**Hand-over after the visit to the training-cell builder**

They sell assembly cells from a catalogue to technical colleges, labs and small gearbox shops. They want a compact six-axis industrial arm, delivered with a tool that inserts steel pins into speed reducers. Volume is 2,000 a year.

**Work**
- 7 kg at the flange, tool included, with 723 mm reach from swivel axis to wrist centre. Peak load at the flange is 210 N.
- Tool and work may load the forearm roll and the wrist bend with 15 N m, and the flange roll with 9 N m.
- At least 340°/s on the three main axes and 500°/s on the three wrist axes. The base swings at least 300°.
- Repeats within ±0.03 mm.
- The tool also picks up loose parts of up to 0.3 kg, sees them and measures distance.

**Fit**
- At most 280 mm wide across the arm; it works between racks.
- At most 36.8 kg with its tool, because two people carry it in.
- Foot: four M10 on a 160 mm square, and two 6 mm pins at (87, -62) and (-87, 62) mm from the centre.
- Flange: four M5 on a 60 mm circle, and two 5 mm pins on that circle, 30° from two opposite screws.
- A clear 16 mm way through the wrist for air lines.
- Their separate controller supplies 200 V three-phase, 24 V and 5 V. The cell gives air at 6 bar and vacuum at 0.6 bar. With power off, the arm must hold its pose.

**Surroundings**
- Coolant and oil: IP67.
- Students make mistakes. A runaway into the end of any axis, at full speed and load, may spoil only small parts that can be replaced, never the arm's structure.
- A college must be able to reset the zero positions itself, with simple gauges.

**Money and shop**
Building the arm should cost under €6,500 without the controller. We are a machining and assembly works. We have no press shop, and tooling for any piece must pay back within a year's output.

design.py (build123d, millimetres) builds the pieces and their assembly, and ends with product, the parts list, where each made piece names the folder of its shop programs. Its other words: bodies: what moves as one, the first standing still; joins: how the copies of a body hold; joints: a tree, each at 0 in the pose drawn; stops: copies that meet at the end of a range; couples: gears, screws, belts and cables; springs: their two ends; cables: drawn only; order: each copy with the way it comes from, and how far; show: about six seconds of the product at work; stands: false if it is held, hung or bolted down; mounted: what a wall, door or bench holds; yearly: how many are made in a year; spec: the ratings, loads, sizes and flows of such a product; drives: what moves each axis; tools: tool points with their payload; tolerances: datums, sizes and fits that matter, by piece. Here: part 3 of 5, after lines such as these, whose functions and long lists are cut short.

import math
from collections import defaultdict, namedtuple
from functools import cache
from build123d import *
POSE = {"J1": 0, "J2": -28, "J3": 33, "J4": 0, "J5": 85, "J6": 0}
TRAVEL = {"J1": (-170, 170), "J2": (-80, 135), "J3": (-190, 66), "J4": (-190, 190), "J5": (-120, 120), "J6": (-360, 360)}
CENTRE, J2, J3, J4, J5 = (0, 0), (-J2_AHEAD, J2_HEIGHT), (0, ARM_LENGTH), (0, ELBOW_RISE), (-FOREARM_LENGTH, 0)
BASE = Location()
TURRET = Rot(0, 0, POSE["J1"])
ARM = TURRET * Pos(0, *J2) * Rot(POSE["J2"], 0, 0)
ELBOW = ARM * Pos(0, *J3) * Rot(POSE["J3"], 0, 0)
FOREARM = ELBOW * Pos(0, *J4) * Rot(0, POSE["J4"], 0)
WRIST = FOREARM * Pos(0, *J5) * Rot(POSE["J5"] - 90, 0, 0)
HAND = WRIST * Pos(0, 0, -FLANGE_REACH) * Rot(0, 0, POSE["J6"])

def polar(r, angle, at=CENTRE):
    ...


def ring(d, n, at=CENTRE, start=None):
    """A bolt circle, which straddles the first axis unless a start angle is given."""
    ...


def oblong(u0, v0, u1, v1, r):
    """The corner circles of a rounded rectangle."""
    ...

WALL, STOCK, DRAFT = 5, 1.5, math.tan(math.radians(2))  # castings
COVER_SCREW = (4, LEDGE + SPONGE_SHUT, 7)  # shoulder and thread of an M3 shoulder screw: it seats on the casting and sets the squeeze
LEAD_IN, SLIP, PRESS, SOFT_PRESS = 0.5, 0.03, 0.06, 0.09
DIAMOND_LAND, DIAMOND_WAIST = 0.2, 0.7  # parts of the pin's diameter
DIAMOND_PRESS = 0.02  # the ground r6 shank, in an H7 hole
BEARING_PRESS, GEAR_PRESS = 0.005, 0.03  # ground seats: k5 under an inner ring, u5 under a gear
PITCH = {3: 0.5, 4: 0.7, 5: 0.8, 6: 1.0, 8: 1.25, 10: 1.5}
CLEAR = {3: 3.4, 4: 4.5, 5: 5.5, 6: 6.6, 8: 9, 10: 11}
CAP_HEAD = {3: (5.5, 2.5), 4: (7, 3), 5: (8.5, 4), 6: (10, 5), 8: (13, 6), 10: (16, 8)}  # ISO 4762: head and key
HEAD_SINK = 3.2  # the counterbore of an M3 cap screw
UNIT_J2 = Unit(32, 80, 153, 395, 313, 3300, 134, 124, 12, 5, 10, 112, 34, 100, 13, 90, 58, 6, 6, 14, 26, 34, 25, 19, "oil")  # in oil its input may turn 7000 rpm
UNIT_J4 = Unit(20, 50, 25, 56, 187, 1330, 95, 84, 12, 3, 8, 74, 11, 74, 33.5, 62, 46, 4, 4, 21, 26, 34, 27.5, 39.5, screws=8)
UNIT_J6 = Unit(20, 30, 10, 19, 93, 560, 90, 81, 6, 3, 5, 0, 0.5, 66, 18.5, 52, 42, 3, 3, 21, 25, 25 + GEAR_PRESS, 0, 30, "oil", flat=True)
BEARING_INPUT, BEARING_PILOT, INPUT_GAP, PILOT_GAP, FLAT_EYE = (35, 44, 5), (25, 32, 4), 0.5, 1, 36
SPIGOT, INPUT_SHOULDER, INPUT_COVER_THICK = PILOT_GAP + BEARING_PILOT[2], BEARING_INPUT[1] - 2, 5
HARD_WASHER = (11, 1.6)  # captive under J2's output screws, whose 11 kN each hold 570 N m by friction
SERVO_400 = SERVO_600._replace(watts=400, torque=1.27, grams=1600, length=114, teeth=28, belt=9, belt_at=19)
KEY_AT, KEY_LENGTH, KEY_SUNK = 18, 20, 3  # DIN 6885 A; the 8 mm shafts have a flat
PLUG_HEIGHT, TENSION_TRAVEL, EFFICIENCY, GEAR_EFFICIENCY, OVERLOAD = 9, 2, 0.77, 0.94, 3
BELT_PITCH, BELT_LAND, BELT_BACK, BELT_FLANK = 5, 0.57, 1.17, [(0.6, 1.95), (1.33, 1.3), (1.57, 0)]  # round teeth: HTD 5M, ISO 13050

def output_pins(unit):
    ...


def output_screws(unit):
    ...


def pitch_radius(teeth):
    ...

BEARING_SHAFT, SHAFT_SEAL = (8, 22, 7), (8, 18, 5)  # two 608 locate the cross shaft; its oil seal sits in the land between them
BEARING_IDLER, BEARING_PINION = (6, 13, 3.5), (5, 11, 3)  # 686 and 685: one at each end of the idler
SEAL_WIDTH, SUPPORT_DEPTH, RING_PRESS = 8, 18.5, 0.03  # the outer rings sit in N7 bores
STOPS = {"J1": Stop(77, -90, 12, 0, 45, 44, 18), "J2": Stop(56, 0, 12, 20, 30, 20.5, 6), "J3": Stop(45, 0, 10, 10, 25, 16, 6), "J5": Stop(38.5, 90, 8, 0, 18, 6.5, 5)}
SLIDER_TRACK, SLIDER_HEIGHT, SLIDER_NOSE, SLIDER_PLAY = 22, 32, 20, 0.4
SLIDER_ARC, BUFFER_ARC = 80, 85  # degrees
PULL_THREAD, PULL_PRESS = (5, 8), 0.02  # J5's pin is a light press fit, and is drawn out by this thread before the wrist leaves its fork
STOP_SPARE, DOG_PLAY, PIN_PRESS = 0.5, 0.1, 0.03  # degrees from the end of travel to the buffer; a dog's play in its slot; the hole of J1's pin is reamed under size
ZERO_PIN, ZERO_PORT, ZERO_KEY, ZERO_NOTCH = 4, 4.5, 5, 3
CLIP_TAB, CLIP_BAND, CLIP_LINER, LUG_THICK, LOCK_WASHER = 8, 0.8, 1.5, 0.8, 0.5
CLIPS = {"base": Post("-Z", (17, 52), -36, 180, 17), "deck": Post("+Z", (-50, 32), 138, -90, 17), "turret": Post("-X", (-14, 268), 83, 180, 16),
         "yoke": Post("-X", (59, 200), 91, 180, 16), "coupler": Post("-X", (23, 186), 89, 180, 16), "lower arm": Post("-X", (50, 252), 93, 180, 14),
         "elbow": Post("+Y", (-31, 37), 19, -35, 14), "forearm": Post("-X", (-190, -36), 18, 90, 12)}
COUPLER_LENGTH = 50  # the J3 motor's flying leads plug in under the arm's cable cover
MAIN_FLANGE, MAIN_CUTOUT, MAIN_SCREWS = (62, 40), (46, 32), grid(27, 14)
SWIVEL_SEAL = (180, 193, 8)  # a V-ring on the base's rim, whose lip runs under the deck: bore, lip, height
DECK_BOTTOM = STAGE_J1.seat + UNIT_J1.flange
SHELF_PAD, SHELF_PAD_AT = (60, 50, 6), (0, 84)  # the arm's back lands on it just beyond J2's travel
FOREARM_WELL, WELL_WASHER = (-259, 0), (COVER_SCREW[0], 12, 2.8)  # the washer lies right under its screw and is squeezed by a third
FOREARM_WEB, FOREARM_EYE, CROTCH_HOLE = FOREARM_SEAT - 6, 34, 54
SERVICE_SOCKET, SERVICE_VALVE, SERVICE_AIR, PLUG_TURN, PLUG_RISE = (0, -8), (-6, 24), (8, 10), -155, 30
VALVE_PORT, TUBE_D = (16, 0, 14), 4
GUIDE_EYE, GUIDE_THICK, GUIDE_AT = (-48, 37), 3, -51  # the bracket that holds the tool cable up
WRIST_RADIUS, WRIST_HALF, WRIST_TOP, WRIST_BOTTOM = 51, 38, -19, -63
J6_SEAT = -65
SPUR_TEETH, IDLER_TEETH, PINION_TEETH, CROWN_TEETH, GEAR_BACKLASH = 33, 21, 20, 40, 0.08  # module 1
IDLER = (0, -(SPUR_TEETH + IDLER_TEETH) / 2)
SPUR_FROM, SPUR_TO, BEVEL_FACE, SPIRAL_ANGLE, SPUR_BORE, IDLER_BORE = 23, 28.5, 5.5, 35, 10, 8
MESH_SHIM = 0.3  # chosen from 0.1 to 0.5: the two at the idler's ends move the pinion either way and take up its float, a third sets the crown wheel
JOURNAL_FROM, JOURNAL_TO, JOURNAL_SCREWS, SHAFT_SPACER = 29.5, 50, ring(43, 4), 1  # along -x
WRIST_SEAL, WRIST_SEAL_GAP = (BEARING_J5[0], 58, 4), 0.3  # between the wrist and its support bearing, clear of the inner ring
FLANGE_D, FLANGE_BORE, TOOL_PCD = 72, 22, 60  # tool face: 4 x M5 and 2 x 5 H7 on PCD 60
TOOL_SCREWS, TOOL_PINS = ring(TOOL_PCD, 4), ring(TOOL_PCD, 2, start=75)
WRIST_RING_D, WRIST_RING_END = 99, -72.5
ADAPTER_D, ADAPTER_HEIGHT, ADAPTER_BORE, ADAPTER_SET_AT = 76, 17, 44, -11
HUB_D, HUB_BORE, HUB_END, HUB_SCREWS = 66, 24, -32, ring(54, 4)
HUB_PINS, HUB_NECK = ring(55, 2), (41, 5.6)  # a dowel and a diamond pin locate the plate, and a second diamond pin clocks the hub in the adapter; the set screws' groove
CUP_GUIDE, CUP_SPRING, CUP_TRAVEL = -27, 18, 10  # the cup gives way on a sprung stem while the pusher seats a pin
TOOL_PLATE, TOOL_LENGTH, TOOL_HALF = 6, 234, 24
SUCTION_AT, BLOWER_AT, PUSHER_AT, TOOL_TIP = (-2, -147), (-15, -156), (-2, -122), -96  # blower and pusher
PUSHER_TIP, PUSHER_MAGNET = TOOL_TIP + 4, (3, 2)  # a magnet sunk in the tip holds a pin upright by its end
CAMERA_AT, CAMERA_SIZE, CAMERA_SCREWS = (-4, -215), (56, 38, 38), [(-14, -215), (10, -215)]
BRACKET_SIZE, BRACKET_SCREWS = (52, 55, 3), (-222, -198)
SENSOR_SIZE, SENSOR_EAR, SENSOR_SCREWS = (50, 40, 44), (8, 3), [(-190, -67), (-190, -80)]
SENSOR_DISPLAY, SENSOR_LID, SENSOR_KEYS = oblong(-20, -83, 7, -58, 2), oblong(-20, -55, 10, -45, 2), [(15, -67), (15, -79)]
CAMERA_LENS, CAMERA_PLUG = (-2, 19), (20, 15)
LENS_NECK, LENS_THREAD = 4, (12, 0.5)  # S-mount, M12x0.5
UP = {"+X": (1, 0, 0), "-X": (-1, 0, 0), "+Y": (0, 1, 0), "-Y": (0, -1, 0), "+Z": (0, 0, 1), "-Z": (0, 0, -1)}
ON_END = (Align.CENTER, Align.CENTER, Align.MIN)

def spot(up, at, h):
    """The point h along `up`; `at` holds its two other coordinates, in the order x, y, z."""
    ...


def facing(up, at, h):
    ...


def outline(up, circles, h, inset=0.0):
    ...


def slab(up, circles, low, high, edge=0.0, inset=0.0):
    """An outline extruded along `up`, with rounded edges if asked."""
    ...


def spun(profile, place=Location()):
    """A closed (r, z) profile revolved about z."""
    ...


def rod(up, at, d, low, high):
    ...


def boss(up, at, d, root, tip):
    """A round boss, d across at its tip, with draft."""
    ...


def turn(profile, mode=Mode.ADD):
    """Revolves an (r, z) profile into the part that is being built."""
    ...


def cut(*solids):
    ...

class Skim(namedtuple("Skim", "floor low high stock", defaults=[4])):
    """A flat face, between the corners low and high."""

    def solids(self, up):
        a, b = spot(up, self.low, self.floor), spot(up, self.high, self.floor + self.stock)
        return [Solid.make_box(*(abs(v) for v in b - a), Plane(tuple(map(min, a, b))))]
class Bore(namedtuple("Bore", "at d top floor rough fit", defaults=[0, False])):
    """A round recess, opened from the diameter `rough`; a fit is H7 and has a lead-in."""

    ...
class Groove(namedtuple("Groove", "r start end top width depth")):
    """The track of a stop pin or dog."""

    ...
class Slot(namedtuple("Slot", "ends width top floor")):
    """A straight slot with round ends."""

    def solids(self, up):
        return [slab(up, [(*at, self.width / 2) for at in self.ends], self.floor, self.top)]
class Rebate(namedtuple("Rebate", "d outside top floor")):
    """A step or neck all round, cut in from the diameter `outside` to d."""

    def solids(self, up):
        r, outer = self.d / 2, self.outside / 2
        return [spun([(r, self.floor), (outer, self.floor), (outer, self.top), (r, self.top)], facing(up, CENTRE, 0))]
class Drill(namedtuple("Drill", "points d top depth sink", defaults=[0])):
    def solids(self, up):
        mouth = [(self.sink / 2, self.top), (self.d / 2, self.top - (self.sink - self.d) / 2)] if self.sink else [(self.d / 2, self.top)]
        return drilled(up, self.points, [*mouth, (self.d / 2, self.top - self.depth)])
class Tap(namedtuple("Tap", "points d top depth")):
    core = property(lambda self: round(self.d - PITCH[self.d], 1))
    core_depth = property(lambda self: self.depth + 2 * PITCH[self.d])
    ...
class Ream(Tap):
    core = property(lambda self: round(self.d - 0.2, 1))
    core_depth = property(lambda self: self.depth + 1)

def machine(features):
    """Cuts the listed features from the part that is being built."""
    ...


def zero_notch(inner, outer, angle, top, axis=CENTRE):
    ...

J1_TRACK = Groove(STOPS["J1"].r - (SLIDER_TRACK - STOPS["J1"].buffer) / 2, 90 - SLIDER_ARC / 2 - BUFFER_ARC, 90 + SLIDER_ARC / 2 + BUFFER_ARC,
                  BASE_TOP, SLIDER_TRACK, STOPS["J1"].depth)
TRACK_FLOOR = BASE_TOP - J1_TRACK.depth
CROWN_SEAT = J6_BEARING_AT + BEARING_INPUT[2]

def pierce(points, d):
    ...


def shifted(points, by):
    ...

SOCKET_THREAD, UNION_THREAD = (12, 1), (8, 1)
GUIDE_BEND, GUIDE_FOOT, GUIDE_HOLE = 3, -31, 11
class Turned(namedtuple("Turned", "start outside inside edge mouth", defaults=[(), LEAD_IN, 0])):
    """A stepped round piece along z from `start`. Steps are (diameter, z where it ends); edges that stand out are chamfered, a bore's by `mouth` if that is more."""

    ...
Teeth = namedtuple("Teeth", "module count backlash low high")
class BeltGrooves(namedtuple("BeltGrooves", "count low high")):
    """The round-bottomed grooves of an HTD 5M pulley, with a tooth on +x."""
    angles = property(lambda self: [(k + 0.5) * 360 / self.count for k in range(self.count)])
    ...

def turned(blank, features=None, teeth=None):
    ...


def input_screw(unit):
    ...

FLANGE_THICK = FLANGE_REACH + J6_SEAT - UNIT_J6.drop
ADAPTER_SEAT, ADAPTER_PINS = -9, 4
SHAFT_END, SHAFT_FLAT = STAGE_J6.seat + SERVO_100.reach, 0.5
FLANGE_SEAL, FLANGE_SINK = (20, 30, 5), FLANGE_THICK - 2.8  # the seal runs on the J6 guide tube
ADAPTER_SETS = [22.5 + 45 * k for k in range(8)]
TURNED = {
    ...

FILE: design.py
    "J6 guide tube": (Turned(WRIST_RING_END, [(FLANGE_SEAL[0], -29), (UNIT_J6.bore + PRESS, WRIST_TOP - 1.5), (22.8, WRIST_TOP + 1)], [(18, WRIST_TOP + 1)], 0.3),),
    "Wrist ring": (Turned(WRIST_RING_END, [(WRIST_RING_D, WRIST_BOTTOM - 0.2)], [(FLANGE_D + 1, J6_SEAT), (UNIT_J6.od + 0.1, WRIST_BOTTOM - 0.2)]),
                   {"-Z": [Drill(ring(UNIT_J6.pcd, UNIT_J6.n), CLEAR[3], -WRIST_RING_END, 8.5),
                           *[Bore(at, 6, -WRIST_RING_END, -WRIST_RING_END - HEAD_SINK) for at in ring(UNIT_J6.pcd, UNIT_J6.n)],
                           zero_notch(33, 42, 0, -WRIST_RING_END)]}),
    "Tool flange": (Turned(0, [(FLANGE_D, FLANGE_THICK), (FLAT_EYE - SLIP, FLANGE_THICK + SPIGOT)],
                           [(FLANGE_BORE, FLANGE_THICK - FLANGE_SEAL[2]), (FLANGE_SEAL[1], FLANGE_THICK + PILOT_GAP - 0.3), (BEARING_PILOT[1], FLANGE_THICK + SPIGOT)], 0.3),
                    {"-Z": [Drill(output_screws(UNIT_J6), CLEAR[3], 0, 8.5), *[Bore(at, 6, 0, -FLANGE_SINK) for at in output_screws(UNIT_J6)],
                            Tap(TOOL_SCREWS, 5, 0, 9.5), Ream(TOOL_PINS, 5, 0, 9), Ream(output_pins(UNIT_J6), UNIT_J6.pin, 0, 8.5), zero_notch(31, 39, 0, 0)]}),
    "Tool adapter": (Turned(-ADAPTER_HEIGHT, [(ADAPTER_D, 0)], [(ADAPTER_BORE, -4), (HUB_BORE, 0)]),
                     {"-Z": [Drill(TOOL_SCREWS, CLEAR[5], ADAPTER_HEIGHT, ADAPTER_HEIGHT + 1), *[Bore(at, 10, ADAPTER_HEIGHT, -ADAPTER_SEAT) for at in TOOL_SCREWS],
                             Ream(HUB_PINS[:1], 4, ADAPTER_HEIGHT, 6)],
                      "+Z": [Ream(TOOL_PINS, 5, 0, ADAPTER_PINS + 0.5)]}),
    "Tool hub": (Turned(HUB_END, [(HUB_D, -ADAPTER_HEIGHT), (ADAPTER_BORE - SLIP, -5)], [(HUB_BORE + 8, -5)]),
                 {"-Z": [Tap(HUB_SCREWS, 5, -HUB_END, 9.5), Ream(HUB_PINS, 4, -HUB_END, 16)],
                  "+Z": [Rebate(HUB_NECK[0], ADAPTER_BORE + 1, ADAPTER_SET_AT + HUB_NECK[1] / 2, ADAPTER_SET_AT - HUB_NECK[1] / 2)]}),
    "Pin pusher": (Turned(PUSHER_TIP, [(6, PUSHER_TIP + 10), (8, HUB_END - TOOL_PLATE)], (), 0.3),
                   {"+Z": [Tap([CENTRE], 4, HUB_END - TOOL_PLATE, 8)],
                    "-Z": [Bore(CENTRE, PUSHER_MAGNET[0] + 0.1, -PUSHER_TIP, -PUSHER_TIP - PUSHER_MAGNET[1] - 0.1)]}),
}


def make_shoulder_trunnion():
    return turned(*TURNED["Shoulder trunnion"])


def make_elbow_trunnion():
    return turned(*TURNED["Elbow trunnion"])


def make_shoulder_sleeve():
    return turned(*TURNED["Shoulder sleeve"])


def make_elbow_sleeve():
    return turned(*TURNED["Elbow sleeve"])

def make_j5_input_cover():
    return turned(*TURNED["J5 input cover"])


def make_wrist_trunnion():
    return turned(*TURNED["Wrist trunnion"])


def make_drive_hub():
    return turned(*TURNED["Drive hub"])


def make_j1_pulley():
    return turned(*TURNED["J1 pulley"])


def make_j2_pulley():
    return turned(*TURNED["J2 pulley"])


def make_j3_pulley():
    return turned(*TURNED["J3 pulley"])


def make_j4_pulley():
    return turned(*TURNED["J4 pulley"])


def make_j5_pulley():
    return turned(*TURNED["J5 pulley"])


def make_cross_shaft():
    return turned(*TURNED["Cross shaft"])


def make_idler_shaft():
    return turned(*TURNED["Idler shaft"])


def make_j1_guide_tube():
    return turned(*TURNED["J1 guide tube"])


def make_j4_guide_tube():
    return turned(*TURNED["J4 guide tube"])


def make_j6_guide_tube():
    return turned(*TURNED["J6 guide tube"])


def make_wrist_ring():
    return turned(*TURNED["Wrist ring"])


def make_tool_flange():
    return turned(*TURNED["Tool flange"])


def make_tool_hub():
    return turned(*TURNED["Tool hub"])


def make_pin_pusher():
    return turned(*TURNED["Pin pusher"])


def radial(angle, r, z):
    return Rot(0, 0, angle) * Pos(r, 0, z) * Rot(0, 90, 0)


def make_tool_adapter():
    with BuildPart() as adapter:
        add(turned(*TURNED["Tool adapter"]))
        with Locations(*[radial(angle, ADAPTER_BORE / 2 - 2, ADAPTER_SET_AT) for angle in ADAPTER_SETS]):
            Cylinder(2.5, 20, align=ON_END, mode=Mode.SUBTRACT)
    return adapter.part


# ================================================================ hard stops
def stop_dog(stop):
    """A length of round-edged flat bar, screwed by its end to the trunnion's flange."""
    with BuildPart() as dog:
        with BuildSketch():
            SlotCenterToCenter(stop.run, stop.d, rotation=90)
        extrude(amount=-stop.length)
        machine({"+Z": [dog_threads(stop)]})
    return dog.part


def dog_threads(stop):
    return Tap(ring(stop.run, 2), 5, 0, 9)


def make_shoulder_dog():
    return stop_dog(STOPS["J2"])


def make_elbow_dog():
    return stop_dog(STOPS["J3"])


def stop_buffer(stop):
    """It fills the round end of its track and cradles the pin or dog, which comes from +x; its sides are free to bulge."""
    with BuildPart() as buffer:
        with BuildSketch():
            with Locations((stop.width / 2, 0)):
                SlotCenterToCenter(stop.width, stop.width)
            with Locations((stop.cradle - stop.d / 3, 0)):
                Rectangle(2 * stop.width, stop.d, align=(Align.MAX, Align.CENTER), mode=Mode.INTERSECT)
            with Locations((stop.cradle + 0.5, 0)):
                Circle(stop.d / 2 + 0.5, mode=Mode.SUBTRACT)
        extrude(amount=stop.depth - 0.5, taper=0.6)
    return buffer.part


def make_j1_buffer():
    """It lies along the track's outer wall, from the track's round end to the slider, and is free to bulge inward and upward."""
    stop = STOPS["J1"]
    with BuildPart() as buffer:
        add(J1_TRACK._replace(start=90 - BUFFER_ARC / 2, end=180, top=SLIDER_HEIGHT, depth=SLIDER_HEIGHT).solids("+Z"))
        Cylinder(stop.r - stop.buffer / 2, SLIDER_HEIGHT, align=ON_END, mode=Mode.SUBTRACT)
        split(bisect_by=Plane.YZ.rotated((0, 0, BUFFER_ARC / 2)))
    return buffer.part


NOSE_TOP = DECK_BOTTOM - TRACK_FLOOR - 0.5  # the deck keeps the struck slider from tipping
NOSE_CRADLE = 180 - TRAVEL["J1"][1] - STOP_SPARE + math.degrees((STOPS["J1"].width - STOPS["J1"].d) / 2 / STOPS["J1"].r)
SLIDER_FEATURES = {"+Z": [Skim(SLIDER_HEIGHT, (SLIDER_NOSE / 2 + 2, 45), (62, 92), 16), Skim(SLIDER_HEIGHT, (-62, 45), (-SLIDER_NOSE / 2 - 2, 92), 16),
                          *[Slot([(side * (SLIDER_NOSE + 12) / 2, y) for y in (58, 92)], 12, NOSE_TOP, SLIDER_HEIGHT) for side in (-1, 1)],
                          *[Groove(STOPS["J1"].r, start, start + 5, NOSE_TOP, STOPS["J1"].width, NOSE_TOP - SLIDER_HEIGHT) for start in (85 - NOSE_CRADLE, 90 + NOSE_CRADLE)]]}


def make_j1_slider():
    stop = STOPS["J1"]
    with BuildPart() as slider:
        with BuildSketch(Plane.XZ.rotated((0, 0, 90 - SLIDER_ARC / 2))):
            with Locations((stop.r, NOSE_TOP / 2)):
                Rectangle(stop.buffer - SLIDER_PLAY, NOSE_TOP)
        revolve(axis=Axis.Z, revolution_arc=SLIDER_ARC)
        machine(SLIDER_FEATURES)
    return slider.part


def make_j2_buffer():
    return stop_buffer(STOPS["J2"])


def make_j3_buffer():
    return stop_buffer(STOPS["J3"])


def make_j5_buffer():
    return stop_buffer(STOPS["J5"])


def make_shelf_pad():
    with BuildPart() as pad:
        with BuildSketch():
            RectangleRounded(*SHELF_PAD[:2], 6)
        extrude(amount=SHELF_PAD[2], taper=3)
    return pad.part


# ================================================================ bought parts
def socket(across, top, depth):
    with BuildSketch(Plane.XY.offset(top)) as hexagon:
        RegularPolygon(across / 2, 6, major_radius=False)
    extrude(hexagon.sketch, amount=-depth, mode=Mode.SUBTRACT)


@cache
def screw(standard, d, length):
    r, (head, key) = d / 2, CAP_HEAD[d]
    rim, top, key = {"ISO4762": ([(r, 0), (head / 2, 0), (head / 2, 0.9 * d), (head / 2 - 0.1 * d, d)], d, key),
                     "ISO7380": ([(r, 0), (0.95 * d, 0), (0.95 * d, 0.1 * d), (0.75 * d, 0.37 * d), (0.45 * d, 0.55 * d)], 0.55 * d, (d + 1) / 2),
                     "ISO10642": ([(r, -0.62 * d), (1.12 * d, 0)], 0, key - 1),
                     "ISO4026": ([(r, 0)], 0, d / 2)}[standard]
    with BuildPart() as fastener:
        turn([(0, -length), (0.38 * d, -length), (r, 0.12 * d - length), *rim, (0, top)])
        socket(key, top, 0.45 * d)
    return fastener.part


@cache
def dowel(d, length):
    return turned(Turned(0, [(d, length)], (), d / 10))


@cache
def diamond_pin(d, length):
    """The lower half is the press shank; the head's lands face along y."""
    r, land, waist, shank = d / 2, DIAMOND_LAND * d / 2, DIAMOND_WAIST * d / 2, length / 2 - LEAD_IN
    with BuildPart() as pin:
        turn(Turned(0, [(d + DIAMOND_PRESS, shank), (d - SLIP, length)], (), d / 10).profile)
        with BuildSketch(Plane.XY.offset(length)):
            Circle(d)
            Polygon((waist, 0), (land, r), (-land, r), (-waist, 0), (-land, -r), (land, -r), align=None, mode=Mode.SUBTRACT)
        extrude(amount=shank - length, mode=Mode.SUBTRACT)
    return pin.part


def make_j5_stop_pin():
    stop = STOPS["J5"]
    return turned(Turned(0, [(stop.d, stop.length)], (), stop.d / 16), {"+Z": [Tap([CENTRE], PULL_THREAD[0], stop.length, PULL_THREAD[1])]})


def make_cover_screw():
    d, shoulder, length = COVER_SCREW
    with BuildPart() as fastener:
        turn(Turned(-shoulder - length, [(3, -shoulder), (d, 0), (6, 2.5)], (), 0.1).profile)
        socket(2, 2.5, 1.5)
    return fastener.part


def make_washer_screw():
    with BuildPart() as fastener:
        with Locations((0, 0, HARD_WASHER[1])):
            add(screw("ISO4762", UNIT_J2.om, 20))
        Cylinder(HARD_WASHER[0] / 2, HARD_WASHER[1], align=ON_END)
    return fastener.part


def washer(bore, outside, thick):
    return turned(Turned(0, [(outside, thick)], [(bore, thick)], 0))


@cache
def bearing_ring(sizes, outer):
    """The balls run in the inner ring's groove; they are drawn as a ring of their section on the outer ring"""
    bore, outside, width = sizes
    wall = (outside - bore) / 3
    with BuildPart() as race:
        turn(Turned(0, [(outside if outer else bore + wall, width)], [(bore + wall + 0.2 if outer else bore, width)], 0.2).profile)
        with Locations((0, 0, width / 2)):
            Torus((bore + wall) / 2, wall / 4 + (0 if outer else 0.06), mode=Mode.ADD if outer else Mode.SUBTRACT)
    return race.part


def lip_seal(bearing):
    r, outer, w = bearing[0] / 2, bearing[1] / 2, SEAL_WIDTH
    with BuildPart() as seal:
        turn([(r + 2, 0), (outer - 0.6, 0), (outer, 0.8), (outer, w - 0.8), (outer - 0.6, w), (outer - 2.4, w), (outer - 2.4, 2.2),
              (r + 2.6, 2.2), (r + 2.6, w - 0.5), (r + 1.8, w - 0.5), (r, w - 2.2)])
    return seal.part


def make_swivel_seal():
    """As fitted: it is stretched by a tenth onto its seat."""
    r, lip, high = SWIVEL_SEAL[0] / 2, SWIVEL_SEAL[1] / 2, SWIVEL_SEAL[2] + 0.2
    with BuildPart() as seal:
        turn([(r, 0), (r + 5, 0), (r + 5, 4), (r + 1.5, 5), (lip, high - 0.8), (lip, high), (lip - 0.8, high), (r, 6)])
    return seal.part


def thin_seal(sizes):
    r, outer, w = sizes[0] / 2, sizes[1] / 2, sizes[2]
    with BuildPart() as seal:
        turn([(r + 0.7, 0), (outer - 0.4, 0), (outer, 0.5), (outer, w), (outer - 1, w), (outer - 1, 1.2), (r + 1.3, 1.2), (r + 0.7, w - 0.3), (r, w - 0.8)])
    return seal.part


def race_width(unit):
    return 2 * unit.om + 2


def roller_track(unit, mode, size):
    """The crossed rollers between housing and output, drawn as a ring of their section."""
    r, z = unit.out / 2, race_width(unit) - unit.drop - 2.6
    turn([(r - size, z), (r, z - size), (r + size, z), (r, z + size)], mode)


def mesh_band(unit):
    """Where the teeth begin and end: under the input cover, which a flat unit lacks."""
    high = unit.top - (0 if unit.flat else 3)
    return high - unit.size / 3.5, high


@cache
def unit_housing(unit):
    """Circular spline, input cover, and the crossed roller bearing's outer ring and rollers."""
    teeth, race, face, (low, high) = unit.size * 1.27, race_width(unit) - unit.drop + 0.4, min(3 - unit.drop, 0), mesh_band(unit)
    body = [(unit.body / 2 - 0.6, face), (unit.body / 2 - 0.02, face + 0.6), (unit.body / 2 - 0.02, 0)] if unit.body else []
    cover = [] if unit.flat else [(unit.shaft / 2 + 0.05, unit.top), (unit.shaft / 2 + 0.05, high)]
    with BuildPart() as housing:
        turn([(unit.out / 2 + 0.3, face), *body, (unit.od / 2, 0), (unit.od / 2, unit.flange), (unit.cover / 2 - 0.02, unit.flange),
              (unit.cover / 2 - 0.02, unit.top - 0.6), (unit.cover / 2 - 0.6, unit.top), *cover,
              (teeth + 0.1, high), (teeth + 0.1, low), (teeth + 1.5, low), (teeth + 1.5, race), (unit.out / 2 + 0.3, race)])
        roller_track(unit, Mode.ADD, 2)
        with Locations(*ring(unit.pcd, unit.n)):
            Cylinder(CLEAR[unit.m] / 2, unit.flange, align=ON_END, mode=Mode.SUBTRACT)
    return housing.part


@cache
def unit_output(unit):
    """Output flange with the flexspline's cup."""
    teeth, race, top = unit.size * 1.27, race_width(unit) - unit.drop, mesh_band(unit)[1] - 0.4
    eye = FLAT_EYE / 2 if unit.flat else unit.shaft / 2 + 0.3
    with BuildPart() as output:
        turn([(eye, -unit.drop), (unit.out / 2 - 0.4, -unit.drop), (unit.out / 2 - 0.02, 0.4 - unit.drop), (unit.out / 2 - 0.02, race), (teeth, race),
              (teeth, top), (teeth - 0.7, top), (teeth - 0.7, race), (eye, race)])
        roller_track(unit, Mode.SUBTRACT, 2.06)
        with Locations(*[(*at, -unit.drop) for at in output_screws(unit)]):
            Cylinder(unit.om / 2, 2 * unit.om, align=ON_END, mode=Mode.SUBTRACT)
        with Locations(*[(*at, -unit.drop) for at in output_pins(unit)]):
            Cylinder(unit.pin / 2, unit.pin + 2, align=ON_END, mode=Mode.SUBTRACT)
    return output.part


@cache
def unit_input(unit):
    """Hollow shaft with the wave generator."""
    (low, high), seat = mesh_band(unit), unit.top + INPUT_GAP
    plug = (2 * (unit.size * 1.27 - 0.8), high - 0.6)
    if unit.flat:
        steps = [(BEARING_PILOT[0] + BEARING_PRESS, SPIGOT - unit.drop), (BEARING_PILOT[0] + 2, low), plug,
                 (BEARING_INPUT[0] + 2.5, seat), (BEARING_INPUT[0] + BEARING_PRESS, seat + BEARING_INPUT[2])]
    else:
        steps = [(unit.shaft, low), plug, (unit.shaft, unit.top + 0.4)]
    with BuildPart() as shaft:
        turn(Turned(PILOT_GAP - unit.drop, [*steps, (unit.hub, unit.end)], [(unit.bore, unit.end)], 0.2).profile)
        if unit.ipcd:
            with Locations(*[(*at, unit.end) for at in ring(unit.ipcd, 6)]):
                Hole(input_screw(unit) / 2, unit.end - unit.top - 0.4)
    return shaft.part


ENCODER_LENGTH, BRAKE_LENGTH = 20, 28


def servo_plugs(servo):
    """Heights of the power and the encoder plug."""
    return ENCODER_LENGTH + BRAKE_LENGTH + 10 - servo.length, ENCODER_LENGTH / 2 - servo.length


def servo_plug(servo, z):
    with Locations((servo.frame / 2 + PLUG_HEIGHT, 0, z)):
        Box(PLUG_HEIGHT + 6, 18, 14, align=(Align.MAX, Align.CENTER, Align.CENTER))


@cache
def servo_stator(servo):
    back = ENCODER_LENGTH + BRAKE_LENGTH - servo.length
    with BuildPart() as stator:
        with BuildSketch():
            RectangleRounded(servo.frame, servo.frame, 4)
            pierce(ring(servo.pcd, 4), CLEAR[servo.m])
        extrude(amount=-servo.flange)
        with BuildSketch(Plane.XY.offset(-servo.flange)):
            RegularPolygon(servo.frame / 2 - 0.2, 8, major_radius=False, rotation=22.5)
        extrude(amount=back + servo.flange)
        Cylinder(servo.pilot / 2, 2.5, align=ON_END)
        servo_plug(servo, servo_plugs(servo)[0])
        cut(rod("+Z", CENTRE, servo.shaft + 0.1, back, 3))
        cut(rod("+Z", CENTRE, servo.frame / 2 + 1, back + 5, -9))
    return stator.part


@cache
def servo_rotor(servo):
    """Shaft with magnets, brake disc and encoder disc."""
    back, d = ENCODER_LENGTH + BRAKE_LENGTH - servo.length, servo.shaft
    steps = [(0.55 * servo.frame, 9 - servo.length), (d, back - 8), (0.7 * servo.frame, back - 5), (d, back + 6), (servo.frame / 2, -10), (d, servo.reach)]
    with BuildPart() as rotor:
        turn(Turned(7 - servo.length, steps, (), 0.3).profile)
        if servo.key:
            cut(key_seat(servo) * make_motor_key())
        else:
            with Locations((d / 2 - SHAFT_FLAT, 0, 5)):
                Box(2, d, servo.reach, align=(Align.MIN, Align.CENTER, Align.MIN), mode=Mode.SUBTRACT)
    return rotor.part


def key_seat(servo):
    return facing("+Y", (0, KEY_AT), servo.shaft / 2 - KEY_SUNK)


def make_motor_key():
    with BuildPart() as key:
        with BuildSketch():
            SlotOverall(KEY_LENGTH, SERVO_400.key, rotation=90)
        extrude(amount=SERVO_400.key)
    return key.part


@cache
def servo_brake(servo):
    front = ENCODER_LENGTH + BRAKE_LENGTH - servo.length
    return turned(Turned(front - BRAKE_LENGTH, [(servo.frame - 1, front)], [(servo.shaft + 2, front - 8.2), (0.7 * servo.frame + 2, front - 4.8), (servo.shaft + 2, front)], 0.3))


@cache
def servo_encoder(servo):
    with BuildPart() as encoder:
        turn(Turned(-servo.length, [(servo.frame - 4, ENCODER_LENGTH - servo.length)], (), 2).profile)
        servo_plug(servo, servo_plugs(servo)[1])
        cut(rod("+Z", CENTRE, 0.55 * servo.frame + 3, 5 - servo.length, ENCODER_LENGTH - servo.length))
    return encoder.part


def pulley_hub(servo):
    """Start, diameter and set screw height of a motor pulley's hub."""
    return servo.plate + 2.5, servo.shaft + 12, servo.plate + 5.6


@cache
def motor_pulley(servo):
    (start, hub, set_at), rim = pulley_hub(servo), 2 * (pitch_radius(servo.teeth) - BELT_LAND)
    low, high = servo.belt_at - servo.belt / 2 - 0.7, servo.belt_at + servo.belt / 2 + 0.7
    with BuildPart() as pulley:
        turn(Turned(start, [(hub, low - 1), (rim + 4, low), (rim, high), (rim + 4, high + 1)], [(servo.shaft, high + 1)], 0.2).profile)
        cut(*BeltGrooves(servo.teeth, low, high).solids())
        with Locations(radial(0, 0, set_at)):
            Cylinder(2, hub, align=ON_END, mode=Mode.SUBTRACT)
        if servo.key:
            with Locations(key_seat(servo)):
                Box(servo.key, 2 * servo.reach, servo.key + 0.3, align=ON_END, mode=Mode.SUBTRACT)
    return pulley.part


def belt(stage):
    """The driven pulley lies at the origin, the motor's on +x; a tooth lies on -x."""
    big, small, span = pitch_radius(stage.teeth), pitch_radius(stage.servo.teeth), stage.centres
    wrap = math.pi / 2 + math.asin((big - small) / span)
    run, length = span * math.sin(wrap), stage.belt_teeth * BELT_PITCH

    def along(s, depth):
        s %= length
        side, s = (1, s) if s < length / 2 else (-1, length - s)
        if s < big * wrap + run:
            angle = math.degrees(min(s / big, wrap))
            x, y = polar(max(s - big * wrap, 0), 270 + angle, polar(big - depth, 180 + angle))
        else:
            x, y = polar(small - depth, math.degrees((s - length / 2) / small), (span, 0))
        return x, side * y

    tooth = [(-s, depth) for s, depth in BELT_FLANK[::-1]] + BELT_FLANK
    with BuildPart() as band:
        with BuildSketch():
            add(Face(outline("+Z", [(0, 0, big + BELT_BACK), (span, 0, small + BELT_BACK)], 0),
                     [Wire.make_polygon([along(k * BELT_PITCH + s, BELT_LAND - 0.03 + depth) for k in range(stage.belt_teeth) for s, depth in tooth])]))
        extrude(amount=stage.servo.belt)
    return band.part


def spur_gear(count, bore):
    return turned(Turned(SPUR_FROM, [(count + 2, SPUR_TO)], [(bore, SPUR_TO)], 0.3), teeth=Teeth(1, count, GEAR_BACKLASH, SPUR_FROM, SPUR_TO))


def make_cross_gear():
    return spur_gear(SPUR_TEETH, SPUR_BORE)


def make_idler_gear():
    return spur_gear(IDLER_TEETH, IDLER_BORE)


def bevel_gear(count, mate, bore, back, hand):
    """A spiral bevel gear of module 1 with its apex at the origin and its back at z = `back`; `hand` is 1 for right, -1 for left."""
    cone, length = math.atan2(count, mate), math.hypot(count, mate) / 2
    inner, virtual = 1 - BEVEL_FACE / length, count / 2 / math.cos(cone)

    def heel(h, scale=1.0):
        return scale * (count / 2 + h * math.cos(cone)), scale * (mate / 2 - h * math.sin(cone))

    def half_width(h):
        roll = math.acos(min(virtual * math.cos(math.radians(20)) / (virtual + h), 1))
        return (virtual + h) * ((math.pi / 2 - GEAR_BACKLASH) / (2 * virtual) + math.tan(math.radians(20)) - math.radians(20) - math.tan(roll) + roll)

    flank = [(h, half_width(h)) for h in (-1.4, -0.5, 0, 0.5, 1)]
    section = [Vector(heel(h)[0], w, heel(h)[1]) for h, w in flank + [(h, -w) for h, w in flank[::-1]]]
    twist = hand * math.degrees(math.tan(math.radians(SPIRAL_ANGLE)) / math.sin(cone))
    scales = [0.995 - (0.99 - inner) * k / 3 for k in range(4)]
    tooth = Solid.make_loft([Wire.make_polygon([(p * scale).rotate(Axis.Z, twist * math.log(2 * scale / (1 + inner))) for p in section]) for scale in scales])
    with BuildPart() as gear:
        turn([(bore / 2, heel(-1.25, inner)[1]), heel(-1.25, inner), heel(-1.25), (heel(-1.25)[0], back), (bore / 2, back)])
        with PolarLocations(0, count):
            add(tooth)
    return gear.part


def make_bevel_pinion():
    return bevel_gear(PINION_TEETH, CROWN_TEETH, IDLER_BORE, SPUR_FROM, -1)


def make_crown_wheel():
    return bevel_gear(CROWN_TEETH, PINION_TEETH, UNIT_J6.shaft, IDLER[1] - CROWN_SEAT - MESH_SHIM, 1)


def make_zero_plug():
    return turned(Turned(-3.5, [(ZERO_PORT + 0.4, 0), (7, 2)], (), 0.4))


def make_crotch_plug():
    """Its bead catches behind the wall."""
    r = CROTCH_HOLE / 2 + 0.4
    with BuildPart() as plug:
        turn([(0, -0.5), (r - 2.5, -0.5), (r - 2.5, -WALL - 2.5), (r - 1, -WALL - 2.5), (r + 0.6, -WALL - 0.5), (r, -WALL),
              (r, 0), (r + 2, 0), (r + 1.5, 1.5), (0, 1.5)])
    return plug.part


def make_sealing_washer():
    return washer(*WELL_WASHER)


def make_lock_washer():
    return washer(4.3, 9, LOCK_WASHER)


def make_grommet():
    return turned(Turned(-2, [(GUIDE_HOLE + 1.4, 0), (GUIDE_HOLE, GUIDE_THICK), (GUIDE_HOLE + 4, GUIDE_THICK + 2)], [(8, GUIDE_THICK + 2)], 0.6))


CLIP_WIDTH, CLIP_BEND, CLIP_LEGS = 12, 1.5, 2 * CLIP_BAND + 0.2


def clip_loop(d):
    """Height of a clip's middle over its post, and the angle by which the loop runs on past three quarters of a turn."""
    lift = d / 2 + CLIP_LINER + CLIP_BAND
    return lift, math.degrees(math.asin((lift - CLIP_LEGS - CLIP_BEND) / (lift + CLIP_BEND)))


def clip_band(d):
    """The bundle runs along y; the screw lies toward +x."""
    (lift, fall), end, upper, bend = clip_loop(d), d / 2 + CLIP_TAB + 6, CLIP_LEGS - CLIP_BAND / 2, CLIP_BEND + CLIP_BAND / 2
    knee = polar(lift + CLIP_BEND, fall)[0]
    with BuildPart() as band:
        with BuildLine(Plane.XZ) as path:
            Line((end, CLIP_BAND / 2), (0, CLIP_BAND / 2))
            CenterArc((0, lift), lift - CLIP_BAND / 2, -90, -270 - fall)
            CenterArc((knee, upper + bend), bend, 180 - fall, 90 + fall)
            Line((knee, upper), (end, upper))
        with BuildSketch(Plane(origin=(end, 0, CLIP_BAND / 2), x_dir=(0, 1, 0), z_dir=(-1, 0, 0))):
            Rectangle(CLIP_WIDTH, CLIP_BAND)
        sweep(path=path.line)
        with Locations((d / 2 + CLIP_TAB, 0)):
            Cylinder(5.3 / 2, 10, mode=Mode.SUBTRACT)
        fillet(band.edges().filter_by(Axis.Z).group_by(Axis.X)[-1], 0.4 * CLIP_WIDTH)
    return band.part


def clip_liner(d):
    lift, fall = clip_loop(d)
    with BuildPart() as liner:
        with BuildSketch(Plane.YZ) as channel:  # a channel that grips the band's edges
            with Locations((0, (CLIP_BAND + CLIP_LINER - 0.8) / 2)):
                Rectangle(CLIP_WIDTH + 2.4, CLIP_BAND + CLIP_LINER + 0.8)
            with Locations((0, CLIP_BAND / 2)):
                Rectangle(CLIP_WIDTH + 0.1, CLIP_BAND + 0.1, mode=Mode.SUBTRACT)
            with Locations((0, -0.5)):
                Rectangle(CLIP_WIDTH - 4, 1.2, mode=Mode.SUBTRACT)
        extrude(amount=0.36 * d)
        revolve(channel.sketch, axis=Axis((0, 0, lift), (0, 1, 0)), revolution_arc=258 + fall)
        split(bisect_by=Plane.XY)  # the screw presses the lips flat on the face below
    return liner.part


def make_earth_lug():
    """The wire leaves toward +x."""
    with BuildPart() as lug:
        with BuildSketch():
            add(Face(outline("+Z", [(0, 0, 4.2), (8, 0, 1.6)], 0)))
            pierce([CENTRE], 4.3)
        extrude(amount=LUG_THICK)
        add(rod("+X", (0, 2.2), 4, 7, 12))
        cut(rod("+X", (0, 2.2), 2.6, 7, 12))
    return lug.part


def make_lead_coupler():
    """Plug and socket, mated; the clip holds the socket."""
    d, half = CLIPS["coupler"].d, COUPLER_LENGTH / 2
    return turned(Turned(-half, [(d - 3, 6 - half), (d, -10), (d - 2, -9), (d, half - 6), (d - 3, half)]))


def make_main_connector():
    with BuildPart() as connector:
        with BuildSketch():
            RectangleRounded(*MAIN_FLANGE, 3)
            pierce(MAIN_SCREWS, CLEAR[3])
        extrude(amount=4)
        with BuildSketch(Plane.XY.offset(-16)):
            RectangleRounded(MAIN_CUTOUT[0] - 1, MAIN_CUTOUT[1] - 1, 2.5)
        extrude(amount=40)
        with BuildSketch(Plane.XY.offset(24)):
            RectangleRounded(40, 26, 1.5)
        extrude(amount=-12, mode=Mode.SUBTRACT)
        with Locations((0, 0, 12)), GridLocations(4, 3.8, 9, 6):
            Cylinder(0.8, 8, align=ON_END)
        with Locations((-12, 0, 9), (12, 0, 9)):  # pegs for the hood's latch
            Cylinder(2, 39, rotation=(90, 0, 0))
    return connector.part


def fitting(steps, bore, across):
    """A round fitting with a hexagon that seats on z = 0 and a thread below."""
    with BuildPart() as part:
        turn(Turned(steps[0], steps[1:], (), 0.4).profile)
        with BuildSketch():
            RegularPolygon(across / 2, 6, major_radius=False)
        extrude(amount=4)
        if bore:
            Hole(bore / 2)
    return part.part


def make_user_socket():
    return fitting([-10, (SOCKET_THREAD[0], 0), (14, 4), (12, 12)], 0, 16)


def make_user_inlet():
    with BuildPart() as inlet:
        add(make_user_socket())
        cut(rod("+Z", CENTRE, 9.5, 5, 12))
        with Locations(*[(*at, 5) for at in ring(6, 9) + ring(2.4, 3)]):
            Cylinder(0.4, 5, align=ON_END)
    return inlet.part


def make_air_union():
    return fitting([-14, (6.5, -8), (UNION_THREAD[0], 0), (9, 10), (8, 13)], TUBE_D, 10)


def make_flow_valve():
    """The air comes from below and leaves by the swivelling port toward +x."""
    reach, _, height = VALVE_PORT
    with BuildPart() as valve:
        add(fitting([-14, (6.5, -8), (UNION_THREAD[0], 0), (10, 4), (14, 22), (6, 38), (9, 45)], 0, 12))
        add(rod("+X", (0, height), 9, 0, reach))
        cut(rod("+Z", CENTRE, TUBE_D, -14, height + 3), rod("+X", (0, height), 3, 0, reach), rod("+X", (0, height), TUBE_D, 4, reach))
    return valve.part


def make_tool_plug():
    """An angled plug that screws onto the user socket; its cable leaves toward +x."""
    with BuildPart() as plug:
        turn(Turned(4, [(19, 16), (17, 20), (20, PLUG_RISE + 10)], (), 1).profile)
        add(spun(Turned(0, [(15, 26), (12, 36)], (), 1).profile, radial(0, 0, PLUG_RISE)))
        Cylinder(6, 12, align=ON_END, mode=Mode.SUBTRACT)
    return plug.part


VACUUM_CUP_D = 25  # lip diameter, free
VACUUM_CUP_H = 8  # height of the rubber
VACUUM_CUP_NECK = 3.5  # height of the neck
VACUUM_CUP_WALL = 1.6  # wall thickness at the neck
VACUUM_CUP_POST = 4  # diameter of the spigot that holds the cup
VACUUM_CUP_BARB = 0.57  # how far the barb that keeps the cup on stands out of the spigot
VACUUM_CUP_CAVITY = 1.8  # depth of the hollow
VACUUM_CUP_DT = 5  # thread diameter, major
VACUUM_CUP_PITCH = 0.8  # thread pitch
VACUUM_CUP_LT = 4.5  # thread length
VACUUM_CUP_HEX = 8  # width across flats
VACUUM_CUP_HEX_H = 3  # height of the hexagon
VACUUM_CUP_BORE = 2  # suction bore


def make_vacuum_cup_fitting():
    up, down = (Align.CENTER, Align.CENTER, Align.MIN), (Align.CENTER, Align.CENTER, Align.MAX)
    with BuildPart() as fitting:
        with BuildSketch():
            RegularPolygon(VACUUM_CUP_HEX / 2, 6, major_radius=False)
        extrude(amount=-VACUUM_CUP_HEX_H)
        Cylinder(VACUUM_CUP_DT / 2, VACUUM_CUP_LT, align=up)
        chamfer(fitting.faces().sort_by(Axis.Z)[-1].edges(), VACUUM_CUP_PITCH * 0.6)
        Cylinder(VACUUM_CUP_POST / 2, VACUUM_CUP_HEX_H + VACUUM_CUP_NECK, align=down)  # the spigot in the cup's neck
        with Locations((0, 0, -VACUUM_CUP_HEX_H - 0.5 * VACUUM_CUP_NECK)):  # barb that keeps the cup on
            Cone(VACUUM_CUP_POST / 2, VACUUM_CUP_POST / 2 + VACUUM_CUP_BARB, 0.4 * VACUUM_CUP_NECK, align=down)
        Cylinder(VACUUM_CUP_BORE / 2, 100, mode=Mode.SUBTRACT)
    return fitting.part


def make_vacuum_cup_cup():
    top, low, b = -VACUUM_CUP_HEX_H, -VACUUM_CUP_HEX_H - VACUUM_CUP_H, VACUUM_CUP_POST / 2
    roof, lip = low + VACUUM_CUP_CAVITY, max(0.4, VACUUM_CUP_WALL / 4)
    with BuildPart() as cup:
        with BuildSketch(Plane.XZ):
            with BuildLine():
                Polyline((b, top), (b + VACUUM_CUP_WALL, top), (b + VACUUM_CUP_WALL, top - VACUUM_CUP_NECK * 0.8), (VACUUM_CUP_D * 0.36 + 0.5, roof + VACUUM_CUP_WALL * 0.7), (VACUUM_CUP_D / 2, low + lip), (VACUUM_CUP_D / 2, low), (VACUUM_CUP_D * 0.33, roof), (b, roof), close=True)
            make_face()
        revolve(axis=Axis.Z)
        with Locations((0, 0, top - 0.5 * VACUUM_CUP_NECK)):  # snaps over the spigot's barb
            Cone(b, b + VACUUM_CUP_BARB, 0.4 * VACUUM_CUP_NECK, align=(Align.CENTER, Align.CENTER, Align.MAX), mode=Mode.SUBTRACT)
    return cup.part


CUP_HEIGHT = VACUUM_CUP_HEX_H + VACUUM_CUP_H


def make_cup_holder():
    """The stem's guide screws down through the tool plate; the tube plugs into its top."""
    with BuildPart() as holder:
        add(fitting([CUP_GUIDE, (6.8, -14), (UNION_THREAD[0], 0), (11, 12), (8, 17)], TUBE_D, 13))
        cut(rod("+Z", CENTRE, 5.1, CUP_GUIDE + 4, CUP_GUIDE + 8 + CUP_TRAVEL))
    return holder.part


def make_cup_stem():
    foot, top = TOOL_TIP + CUP_HEIGHT - HUB_END, CUP_GUIDE + 8
    return turned(Turned(foot, [(6.8, CUP_GUIDE - CUP_SPRING), (TUBE_D - 0.06, top - 4), (5.04, top)], [(5, foot + 6), (VACUUM_CUP_BORE + 0.4, top)], 0.1))


def make_pusher_magnet():
    return turned(Turned(0, [PUSHER_MAGNET], (), 0.1))


def make_camera():
    width, length, height = CAMERA_SIZE
    with BuildPart() as camera:
        Box(width, length, height, align=ON_END)
        fillet(camera.edges(), 1.5)
        with Locations(*shifted(CAMERA_SCREWS, (-CAMERA_AT[0], -CAMERA_AT[1]))):
            Cylinder(2, 8, align=ON_END, mode=Mode.SUBTRACT)
        with Locations(facing("-Y", CAMERA_LENS, length / 2 - LENS_NECK)):
            Cylinder(LENS_THREAD[0] / 2, LENS_NECK, align=ON_END, mode=Mode.SUBTRACT)
    return camera.part


def make_camera_lens():
    neck = LENS_THREAD[0] / 2
    with BuildPart() as lens:
        turn([(0, -LENS_NECK), (neck, -LENS_NECK), (neck, 0), (9, 0), (9, 5), (7.5, 5), (6.5, 2.5), (0, 3.5)])
    return lens.part


def make_camera_plug():
    """An angled plug; its cable leaves from the top, toward +x."""
    with BuildPart() as plug:
        with BuildSketch():
            with Locations((0, 4)):
                RectangleRounded(14, 30, 3)
        extrude(amount=9)
        chamfer(plug.faces().sort_by(Axis.Z)[-1].edges(), 1.5)
    return plug.part


def make_distance_sensor():
    (width, length, height), (ear, thick) = SENSOR_SIZE, SENSOR_EAR
    front, foot = -TOOL_LENGTH, HUB_END - BRACKET_SIZE[1]
    with BuildPart() as sensor:
        with Locations((TOOL_HALF - width / 2, front + length / 2, foot)):
            Box(width, length, height, align=ON_END)
            chamfer(sensor.edges(), 1.5)
            Box(12, length - 10, 2, mode=Mode.SUBTRACT)  # window
        cut(slab("-Y", SENSOR_DISPLAY, TOOL_LENGTH - 0.8, TOOL_LENGTH))
        add([slab("-Y", SENSOR_LID, TOOL_LENGTH, TOOL_LENGTH + 2), *[boss("-Y", at, 7, TOOL_LENGTH, TOOL_LENGTH + 2) for at in SENSOR_KEYS]])
        add(slab("+X", oblong(front + length - 5, foot + 2, front + length + ear, foot + 26, 2), TOOL_HALF - thick, TOOL_HALF))
        cut(*[rod("+X", at, CLEAR[3], TOOL_HALF - thick, TOOL_HALF) for at in SENSOR_SCREWS])
    return sensor.part


# ================================================================ parts list
GREY, WHITE, BLACK = "#77797a paint", "#eeeceb paint", "#1c1c1c paint"
# The castings are ordered as A356-T6: the foundry solution treats, quenches and ages them before they are machined.
CAST, BAR, SHEET = "aluminium A356", "aluminium 6061-T6", "aluminium 5052-H32"
PIECES = {}


def made(material, finish, *names):
    for name in names:
        PIECES[name] = {"folder": name.lower().replace(" ", "_"), "material": material, "finish": finish}


def bought(name, sold_as, material, finish, grams, *threads, **more):
    PIECES[name] = {"bought": sold_as, "material": material, "finish": finish, "grams": round(grams, 2), **({"threads": threads} if threads else {}), **more}
    return name


def thread(up, at, top, depth, d, pitch=None, male=False):
    return {"male": male, "d": d, "pitch": pitch or PITCH[d], "from": tuple(spot(up, at, top)), "to": tuple(spot(up, at, top - depth))}


made(CAST, BLACK, "Base", "Swivel deck")
made(CAST, GREY, "Turret", "Lower arm")
made(CAST, WHITE, "Elbow housing", "Elbow face", "Forearm", "Wrist housing", "Gear case lid")
made("ABS", "#eeeceb plastic", "Shoulder belt cover", "Shoulder cable cover", "Arm belt cover", "Arm cable cover", "Forearm J5 cover", "Forearm J6 cover", "Elbow cap")
made("foam", "#c8c8c8 rubber", "Shoulder gasket", "Arm gasket", "Forearm gasket", "Elbow gasket")  # closed-cell nitrile sponge
made("rubber NBR", "#8a8a8a rubber", "Panel gasket", "Connector gasket", "Service gasket", "Bottom gasket")
made("TPU", "#c8a040 rubber", "J1 buffer", "J2 buffer", "J3 buffer", "J5 buffer")  # Shore D 55
made("TPU", "#505050 rubber", "Shelf pad")  # Shore A 90
made(BAR, "aluminium", "Tool hub", "Tool plate", "Sensor bracket")
made(BAR, "anodised aluminium", "Shoulder trunnion", "Elbow trunnion", "J5 input cover", "Drive hub", *[f"J{k} pulley" for k in range(1, 6)])
made(BAR, "black anodised", "Wrist ring", "Tool adapter")
made("aluminium 7075-T6", "aluminium", "J1 slider")
made("stainless steel 420", "stainless steel", "Shoulder sleeve", "Elbow sleeve", "Wrist trunnion")  # seal tracks: 50 HRC, plunge ground to Ra 0.4
made("stainless steel 420", "blackened steel", "J6 guide tube")  # likewise
made("stainless steel 304", "stainless steel", "Bearing retainer")
made("alloy steel 42CrMo4", "steel", "Cross shaft", "Idler shaft")
made("steel C45", "blackened steel", "Tool flange")
made("steel C45", "zinc steel", "Shoulder dog", "Elbow dog")
made("stainless steel 303", "stainless steel", "Pin pusher")
made("acetal (POM)", "white plastic", "J1 guide tube", "J4 guide tube")
made("mild steel S235", "zinc steel", "Large motor plate", "Small motor plate")
made(SHEET, "aluminium", "Bottom plate", "Connector panel", "Service plate")
made(SHEET, WHITE, "Cable bracket", "Gear case cover")
made("FR4", "green", "Battery board")
bought("Bevel pinion", "spiral bevel gear, module 1, 20 teeth, 35 degrees left hand, bore 8, case hardened, lapped with its mate", "hardened steel", "steel", 13)
bought("Crown wheel", "spiral bevel gear, module 1, 40 teeth, 35 degrees right hand, bore 25, case hardened, lapped with its mate", "hardened steel", "steel", 27)
bought("Cross gear", "spur gear, module 1, 33 teeth, bore 10, case hardened, teeth ground to ISO 1328 class 6", "hardened steel", "steel", 33)
bought("Idler gear", "spur gear, module 1, 21 teeth, bore 8, case hardened, teeth ground to ISO 1328 class 6", "hardened steel", "steel", 12)
bought("J1 stop pin", "hardened dowel pin ISO 8734 {0.d} x {0.length}".format(STOPS["J1"]), "hardened steel", "steel", 40)

bought("J5 stop pin", "hardened pull dowel pin ISO 8735 {0.d} x {0.length}, with M5 thread".format(STOPS["J5"]), "hardened steel", "steel", 5.6,
       thread("+Z", CENTRE, STOPS["J5"].length, PULL_THREAD[1], PULL_THREAD[0]))
bought("Motor key", "parallel key DIN 6885 A 5 x 5 x 20", "steel", "steel", 3.7)
bought("Flange seal", "rotary shaft seal {} x {} x {}, type A, nbr".format(*FLANGE_SEAL), "rubber", "black rubber", 3.5)
bought("Shaft seal", "rotary shaft seal {} x {} x {}, type A, nbr".format(*SHAFT_SEAL), "rubber", "black rubber", 2)
bought("Wrist seal", "rotary shaft seal {} x {} x {}, springless, nbr".format(*WRIST_SEAL), "rubber", "black rubber", 4.5)
bought("Swivel seal", f"V-ring axial shaft seal VL {SWIVEL_SEAL[0]}, free bore 162, nbr", "rubber", "black rubber", 20)
bought("Zero plug", f"push-in rubber plug for a {ZERO_PORT} mm hole", "rubber", "#c0281e rubber", 0.2)
SHIMS = {"Pinion shim": (9, BEARING_PINION[1] - 0.1, MESH_SHIM), "Idler shim": (10.5, BEARING_IDLER[1] - 0.1, MESH_SHIM),
         "Crown shim": (UNIT_J6.shaft + 0.1, BEARING_INPUT[0] + 3, MESH_SHIM), "Input shim": (INPUT_SHOULDER, UNIT_J6.cover - 0.2, INPUT_GAP)}
for shim, (shim_bore, shim_d, shim_thick) in SHIMS.items():
    bought(shim, f"shim ring {shim_bore:g} x {shim_d:g} x {shim_thick:g}", "steel", "steel", (shim_d ** 2 - shim_bore ** 2) * shim_thick / 162)
bought("Shaft spacer", f"shim ring 8 x 10 x {SHAFT_SPACER}", "steel", "steel", 0.2)
bought("Cover screw", "hexagon socket shoulder screw {} x {:g}, M3, A2".format(*COVER_SCREW), "stainless steel", "stainless steel", 1.4,
       thread("+Z", CENTRE, -COVER_SCREW[1], COVER_SCREW[2], 3, male=True))
bought("Washer screw", "socket cap screw M6x20, class 12.9, with captive hardened washer, ISO 10644", "alloy steel", "blackened steel", 8,
       thread("+Z", CENTRE, 0, 20 - HARD_WASHER[1], UNIT_J2.om, male=True))
bought("Lead coupler", "in-line circular connector pair, keyed, 6 poles 250 V 10 A and 6 signal poles", "PA6", "black plastic", 16)
bought("Grommet", "push-in rubber grommet for 8 mm cable, 11 mm hole, 3 mm sheet", "rubber", "black rubber", 0.7)
bought("Crotch plug", "rubber blanking plug with bead, for a 54 mm hole in a 5 mm wall", "rubber", "#e4e4e4 rubber", 9)
bought("Earth lug", "uninsulated crimp earth lug M4, 2.5 mm2", "copper", "tin", 0.7)
bought("User inlet", "panel plug M12, 12 pins, A-coded, 30 V 1.5 A", "brass", "nickel", 14, thread("+Z", CENTRE, 0, 10, *SOCKET_THREAD, True))
bought("Main connector", "rectangular bulkhead connector, 54 poles and earth, keyed, 250 V 13 A, IP67", "aluminium", "grey paint", 110)
bought("User socket", "panel socket M12, 12 poles, A-coded, 30 V 1.5 A", "brass", "nickel", 16,
       thread("+Z", CENTRE, 0, 10, *SOCKET_THREAD, True), thread("+Z", CENTRE, 12, 8, *SOCKET_THREAD, True))
bought("Tool plug", "angled cable plug M12, 12 poles, A-coded", "PA6", "black plastic", 25, thread("-Z", CENTRE, -4, 8, *SOCKET_THREAD))
bought("Air union", "bulkhead push-in union M8x1 for 4 mm tube, 10 bar", "brass", "nickel", 7, thread("+Z", CENTRE, 0, 8, *UNION_THREAD, True))
bought("Flow valve", "bulkhead needle throttle M8x1 with lock nut, push-in ports for 4 mm tube, 10 bar", "brass", "#c8623a plastic", 18, thread("+Z", CENTRE, 0, 8, *UNION_THREAD, True))
bought("Cup holder", f"sprung vacuum cup holder M8x1, stroke {CUP_TRAVEL}, 1 to 3 N, with push-in port for 4 mm tube", "brass", "nickel", 16,
       thread("+Z", CENTRE, 0, 14, *UNION_THREAD, True))
bought("Cup stem", PIECES["Cup holder"]["bought"], "stainless steel", "stainless steel", 3, thread("-Z", CENTRE, HUB_END - TOOL_TIP - CUP_HEIGHT, 6, 5))
bought("Cup spring", PIECES["Cup holder"]["bought"], "spring steel", "steel", 0.3)
bought("Vacuum cup fitting", "vacuum suction cup 25 mm, flat, nitrile, M5 male, 16.7 N", "brass", "nickel", 2.1, thread("-Z", CENTRE, 0, VACUUM_CUP_LT, 5, male=True))
bought("Vacuum cup cup", "vacuum suction cup 25 mm, flat, nitrile, M5 male, 16.7 N", "nitrile rubber", "black rubber", 1.03, flexible=True)
bought("Camera", "machine vision camera 56 x 38 x 38 with lens, 24 V 3 W", "aluminium", "aluminium", 110,
       thread("-Y", CAMERA_LENS, CAMERA_SIZE[1] / 2, LENS_NECK, *LENS_THREAD),
       *[thread("-Z", at, 0, 8, 4) for at in shifted(CAMERA_SCREWS, (-CAMERA_AT[0], -CAMERA_AT[1]))])
bought("Distance sensor", "laser distance sensor 50 x 40 x 44, 24 V 1 W", "aluminium", "#8b9097 paint", 110)
bought("Camera lens", PIECES["Camera"]["bought"], "aluminium", "black plastic", 3, thread("+Z", CENTRE, 0, LENS_NECK, *LENS_THREAD, True))
bought("Camera plug", PIECES["Camera"]["bought"], "brass", "brass", 12)
bought("Sealing washer", "closed-cell sponge sealing washer {} x {} x {}".format(*WELL_WASHER), "foam", "black rubber", 0.04)
PIECES["Pusher magnet"] = {"bought": "MAGNET {}x{}".format(*PUSHER_MAGNET)}
PIECES["Lock washer"] = {"bought": "DIN137 M4"}

# ================================================================ assembly: every copy's place and body, step by step
# Screws go in with medium thread locker, which also seals the tapped through holes; those of the ABS covers go in dry. Bare flanges (deck,
# elbow face, reducers, trunnions, drive hub, input cover, gear case lid, tool flange) get liquid flange sealant, and the stop dogs are bedded in it
# on their flanges and in their slots. Neither film is drawn
AT, BODIES = defaultdict(list), defaultdict(list, base=[])
JOINS, JOINTS, COUPLES, DRIVES, MOTORS = [], [], [], [], {}
LINKS = {"base": BASE, "turret": TURRET, "lower arm": ARM, "elbow": ELBOW, "forearm": FOREARM, "wrist": WRIST, "hand": HAND}
SCREW_NAMES = {"ISO4762": "Cap screw", "ISO7380": "Button screw", "ISO10642": "Countersunk screw", "ISO4026": "Set screw"}


def point(place, *xyz):
    return tuple((place * Pos(*xyz)).position)


def way(place, up):
    return tuple((place * Pos(*UP.get(up, up))).position - place.position)


def fit(name, body, *places):
    """Adds copies of a piece to a body, at its link's frame unless places are given, and names them."""
    names = []
    for place in places or [LINKS[body]]:
        AT[name].append(place)
        names.append(f"{name}-{len(AT[name])}")
    BODIES[body] += names
    return names


def put(names, place, up, travel):
    return {"put": names, "from": way(place, up), "travel": travel}


def group(name, steps, place, up, travel):
    return [{"group": name, "steps": steps}, put(["@" + name], place, up, travel)]


def join(kind, host, names):
    JOINS.extend([name, host, kind] for name in names)
    return names


def screws(body, place, up, points, h, d, length, standard="ISO4762", reach=8):
    name = f"{SCREW_NAMES[standard]} M{d}x{length}"
    name = f"Bright {name[0].lower()}{name[1:]}" if body == "hand" else name
    PIECES[name] = {"bought": f"{standard} M{d}x{length}", "finish": "zinc steel" if body == "hand" else "blackened steel"}
    return put(fit(name, body, *[place * facing(up, at, h) for at in points]), place, up, length + reach)


def dowels(body, host, up, points, foot, d, length):
    PIECES[name := f"Dowel {d}x{length}"] = {"bought": f"ISO2338 {d}x{length}"}
    return put(join("press", host, fit(name, body, *[LINKS[body] * facing(up, at, foot) for at in points])), LINKS[body], up, length + 2)


def diamond_pins(body, host, up, points, foot, d, length, datum=CENTRE):
    """Each head is relieved toward the datum: the pilot or the round dowel that does the centring."""
    name = bought(f"Diamond pin {d}x{length}", f"diamond locating pin {d} x {length}, straight, hardened and ground, shank r6, head e7", "hardened steel", "steel", d * d * length / 205)
    places = [LINKS[body] * Plane(spot(up, at, foot), x_dir=spot(up, at, 0) - spot(up, datum, 0), z_dir=UP[up]).location for at in points]
    return put(join("press", host, fit(name, body, *places)), LINKS[body], up, length + 2)


def pin_pair(body, host, up, points, *sizes):
    """Where there is no pilot, a round dowel locates and a diamond pin clocks."""
    return [dowels(body, host, up, points[:1], *sizes), diamond_pins(body, host, up, points[1:], *sizes, points[0])]


def output_dowels(body, host, unit, up, face):
    return diamond_pins(body, host, up, output_pins(unit), face - unit.pin - 1, unit.pin, 2 * unit.pin + 2)


def bearing(label, sizes, place, outer, inner, kind="sealed"):
    """A ball bearing, sealed unless it runs in the gear case's oil. `outer` and `inner` are each a body and, unless the ring is a sliding fit,
    the copy that it is pressed to."""
    sold_as, grams, names = "{} deep groove ball bearing {} x {} x {}".format(kind, *sizes), (sizes[1] ** 2 - sizes[0] ** 2) * sizes[2] / 230, []
    for part, share, (body, *host) in (("outer", 0.65, outer), ("inner", 0.35, inner)):
        names += fit(bought(f"{label} bearing {part} ring", sold_as, "bearing steel", "steel", share * grams), body, place)
        if host:
            join("press", *host, names[-1:])
    return names


def hinge(name, on, moves, place, up, **more):
    JOINTS.append({"name": name, "type": "hinge", "on": on, "moves": moves, "at": point(place, 0, 0, 0), "axis": way(place, up), **more})


for (joint, limits), parent, child, along in zip(TRAVEL.items(), LINKS, list(LINKS)[1:], ("+Z", "+X", "+X", "+Y", "+X", "+Z")):
    hinge(joint, parent, child, LINKS[child], along, range=[limit - POSE[joint] for limit in limits])


def reducer(joint, label, unit, carrier, other, seat, output, spin, sense=-1):
    """A strain wave unit: its housing is fast to `carrier`, its output to `other`, its input a body of its own."""
    build = f"flat series without input bearings, run in {unit.fill}" if unit.flat else f"sealed, {unit.fill}-filled"
    sold_as = (f"strain wave reducer unit {unit.size}, {unit.ratio} to 1, {unit.rated} N m, {build}, bore {unit.bore}, "
               f"crossed roller output bearing for a tilting moment of {unit.moment} N m")
    shares = (0.6, 0.16, 0.24) if unit.flat else (0.7, 0.2, 0.1) if unit is UNIT_J4 else (0.65, 0.19, 0.16)
    names = fit(bought(f"{label} reducer housing", sold_as, "alloy steel", "grey steel", shares[0] * unit.grams), carrier, seat)
    names += fit(bought(f"{label} reducer flexspline", sold_as, "alloy steel", "bright steel", shares[1] * unit.grams,
                        *[thread("-Z", at, unit.drop, 2 * unit.om, unit.om) for at in output_screws(unit)]), other, output)
    names += fit(bought(f"{label} reducer wave generator", sold_as, "alloy steel", "bright steel", shares[2] * unit.grams,
                        *[thread("+Z", at, unit.end, unit.end - unit.top - 0.4, input_screw(unit)) for at in ring(unit.ipcd, 6) if unit.ipcd]), f"{joint} input", spin)
    hinge(f"{joint} input", carrier, f"{joint} input", seat, "+Z")
    COUPLES.append({"follows": f"{joint} input", "drive": joint, "ratio": sense * unit.ratio, "between": [names[2], names[1]], "unit": True})
    return names


def input_bearings(joint, unit, seat, shaft, carrier, other, kind):
    """Steps that press a flat unit's two bearings onto its shaft; their outer rings slide into their bores."""
    pressed = (f"{joint} input", shaft)
    return [put(bearing(f"{joint} pilot", BEARING_PILOT, seat * Pos(0, 0, PILOT_GAP - unit.drop), (other,), pressed, kind), seat, "-Z", 12),
            put(bearing(f"{joint} input", BEARING_INPUT, seat * Pos(0, 0, unit.top + INPUT_GAP), (carrier,), pressed, kind), seat, "+Z", 15)]


def belt_frame(stage, link):
    """Lies on the reducer's axis with +x toward the motor."""
    return LINKS[link] * Plane(spot(stage.up, stage.axis, stage.seat + stage.lift), x_dir=spot(stage.up, polar(1, stage.toward), 0), z_dir=UP[stage.up]).location
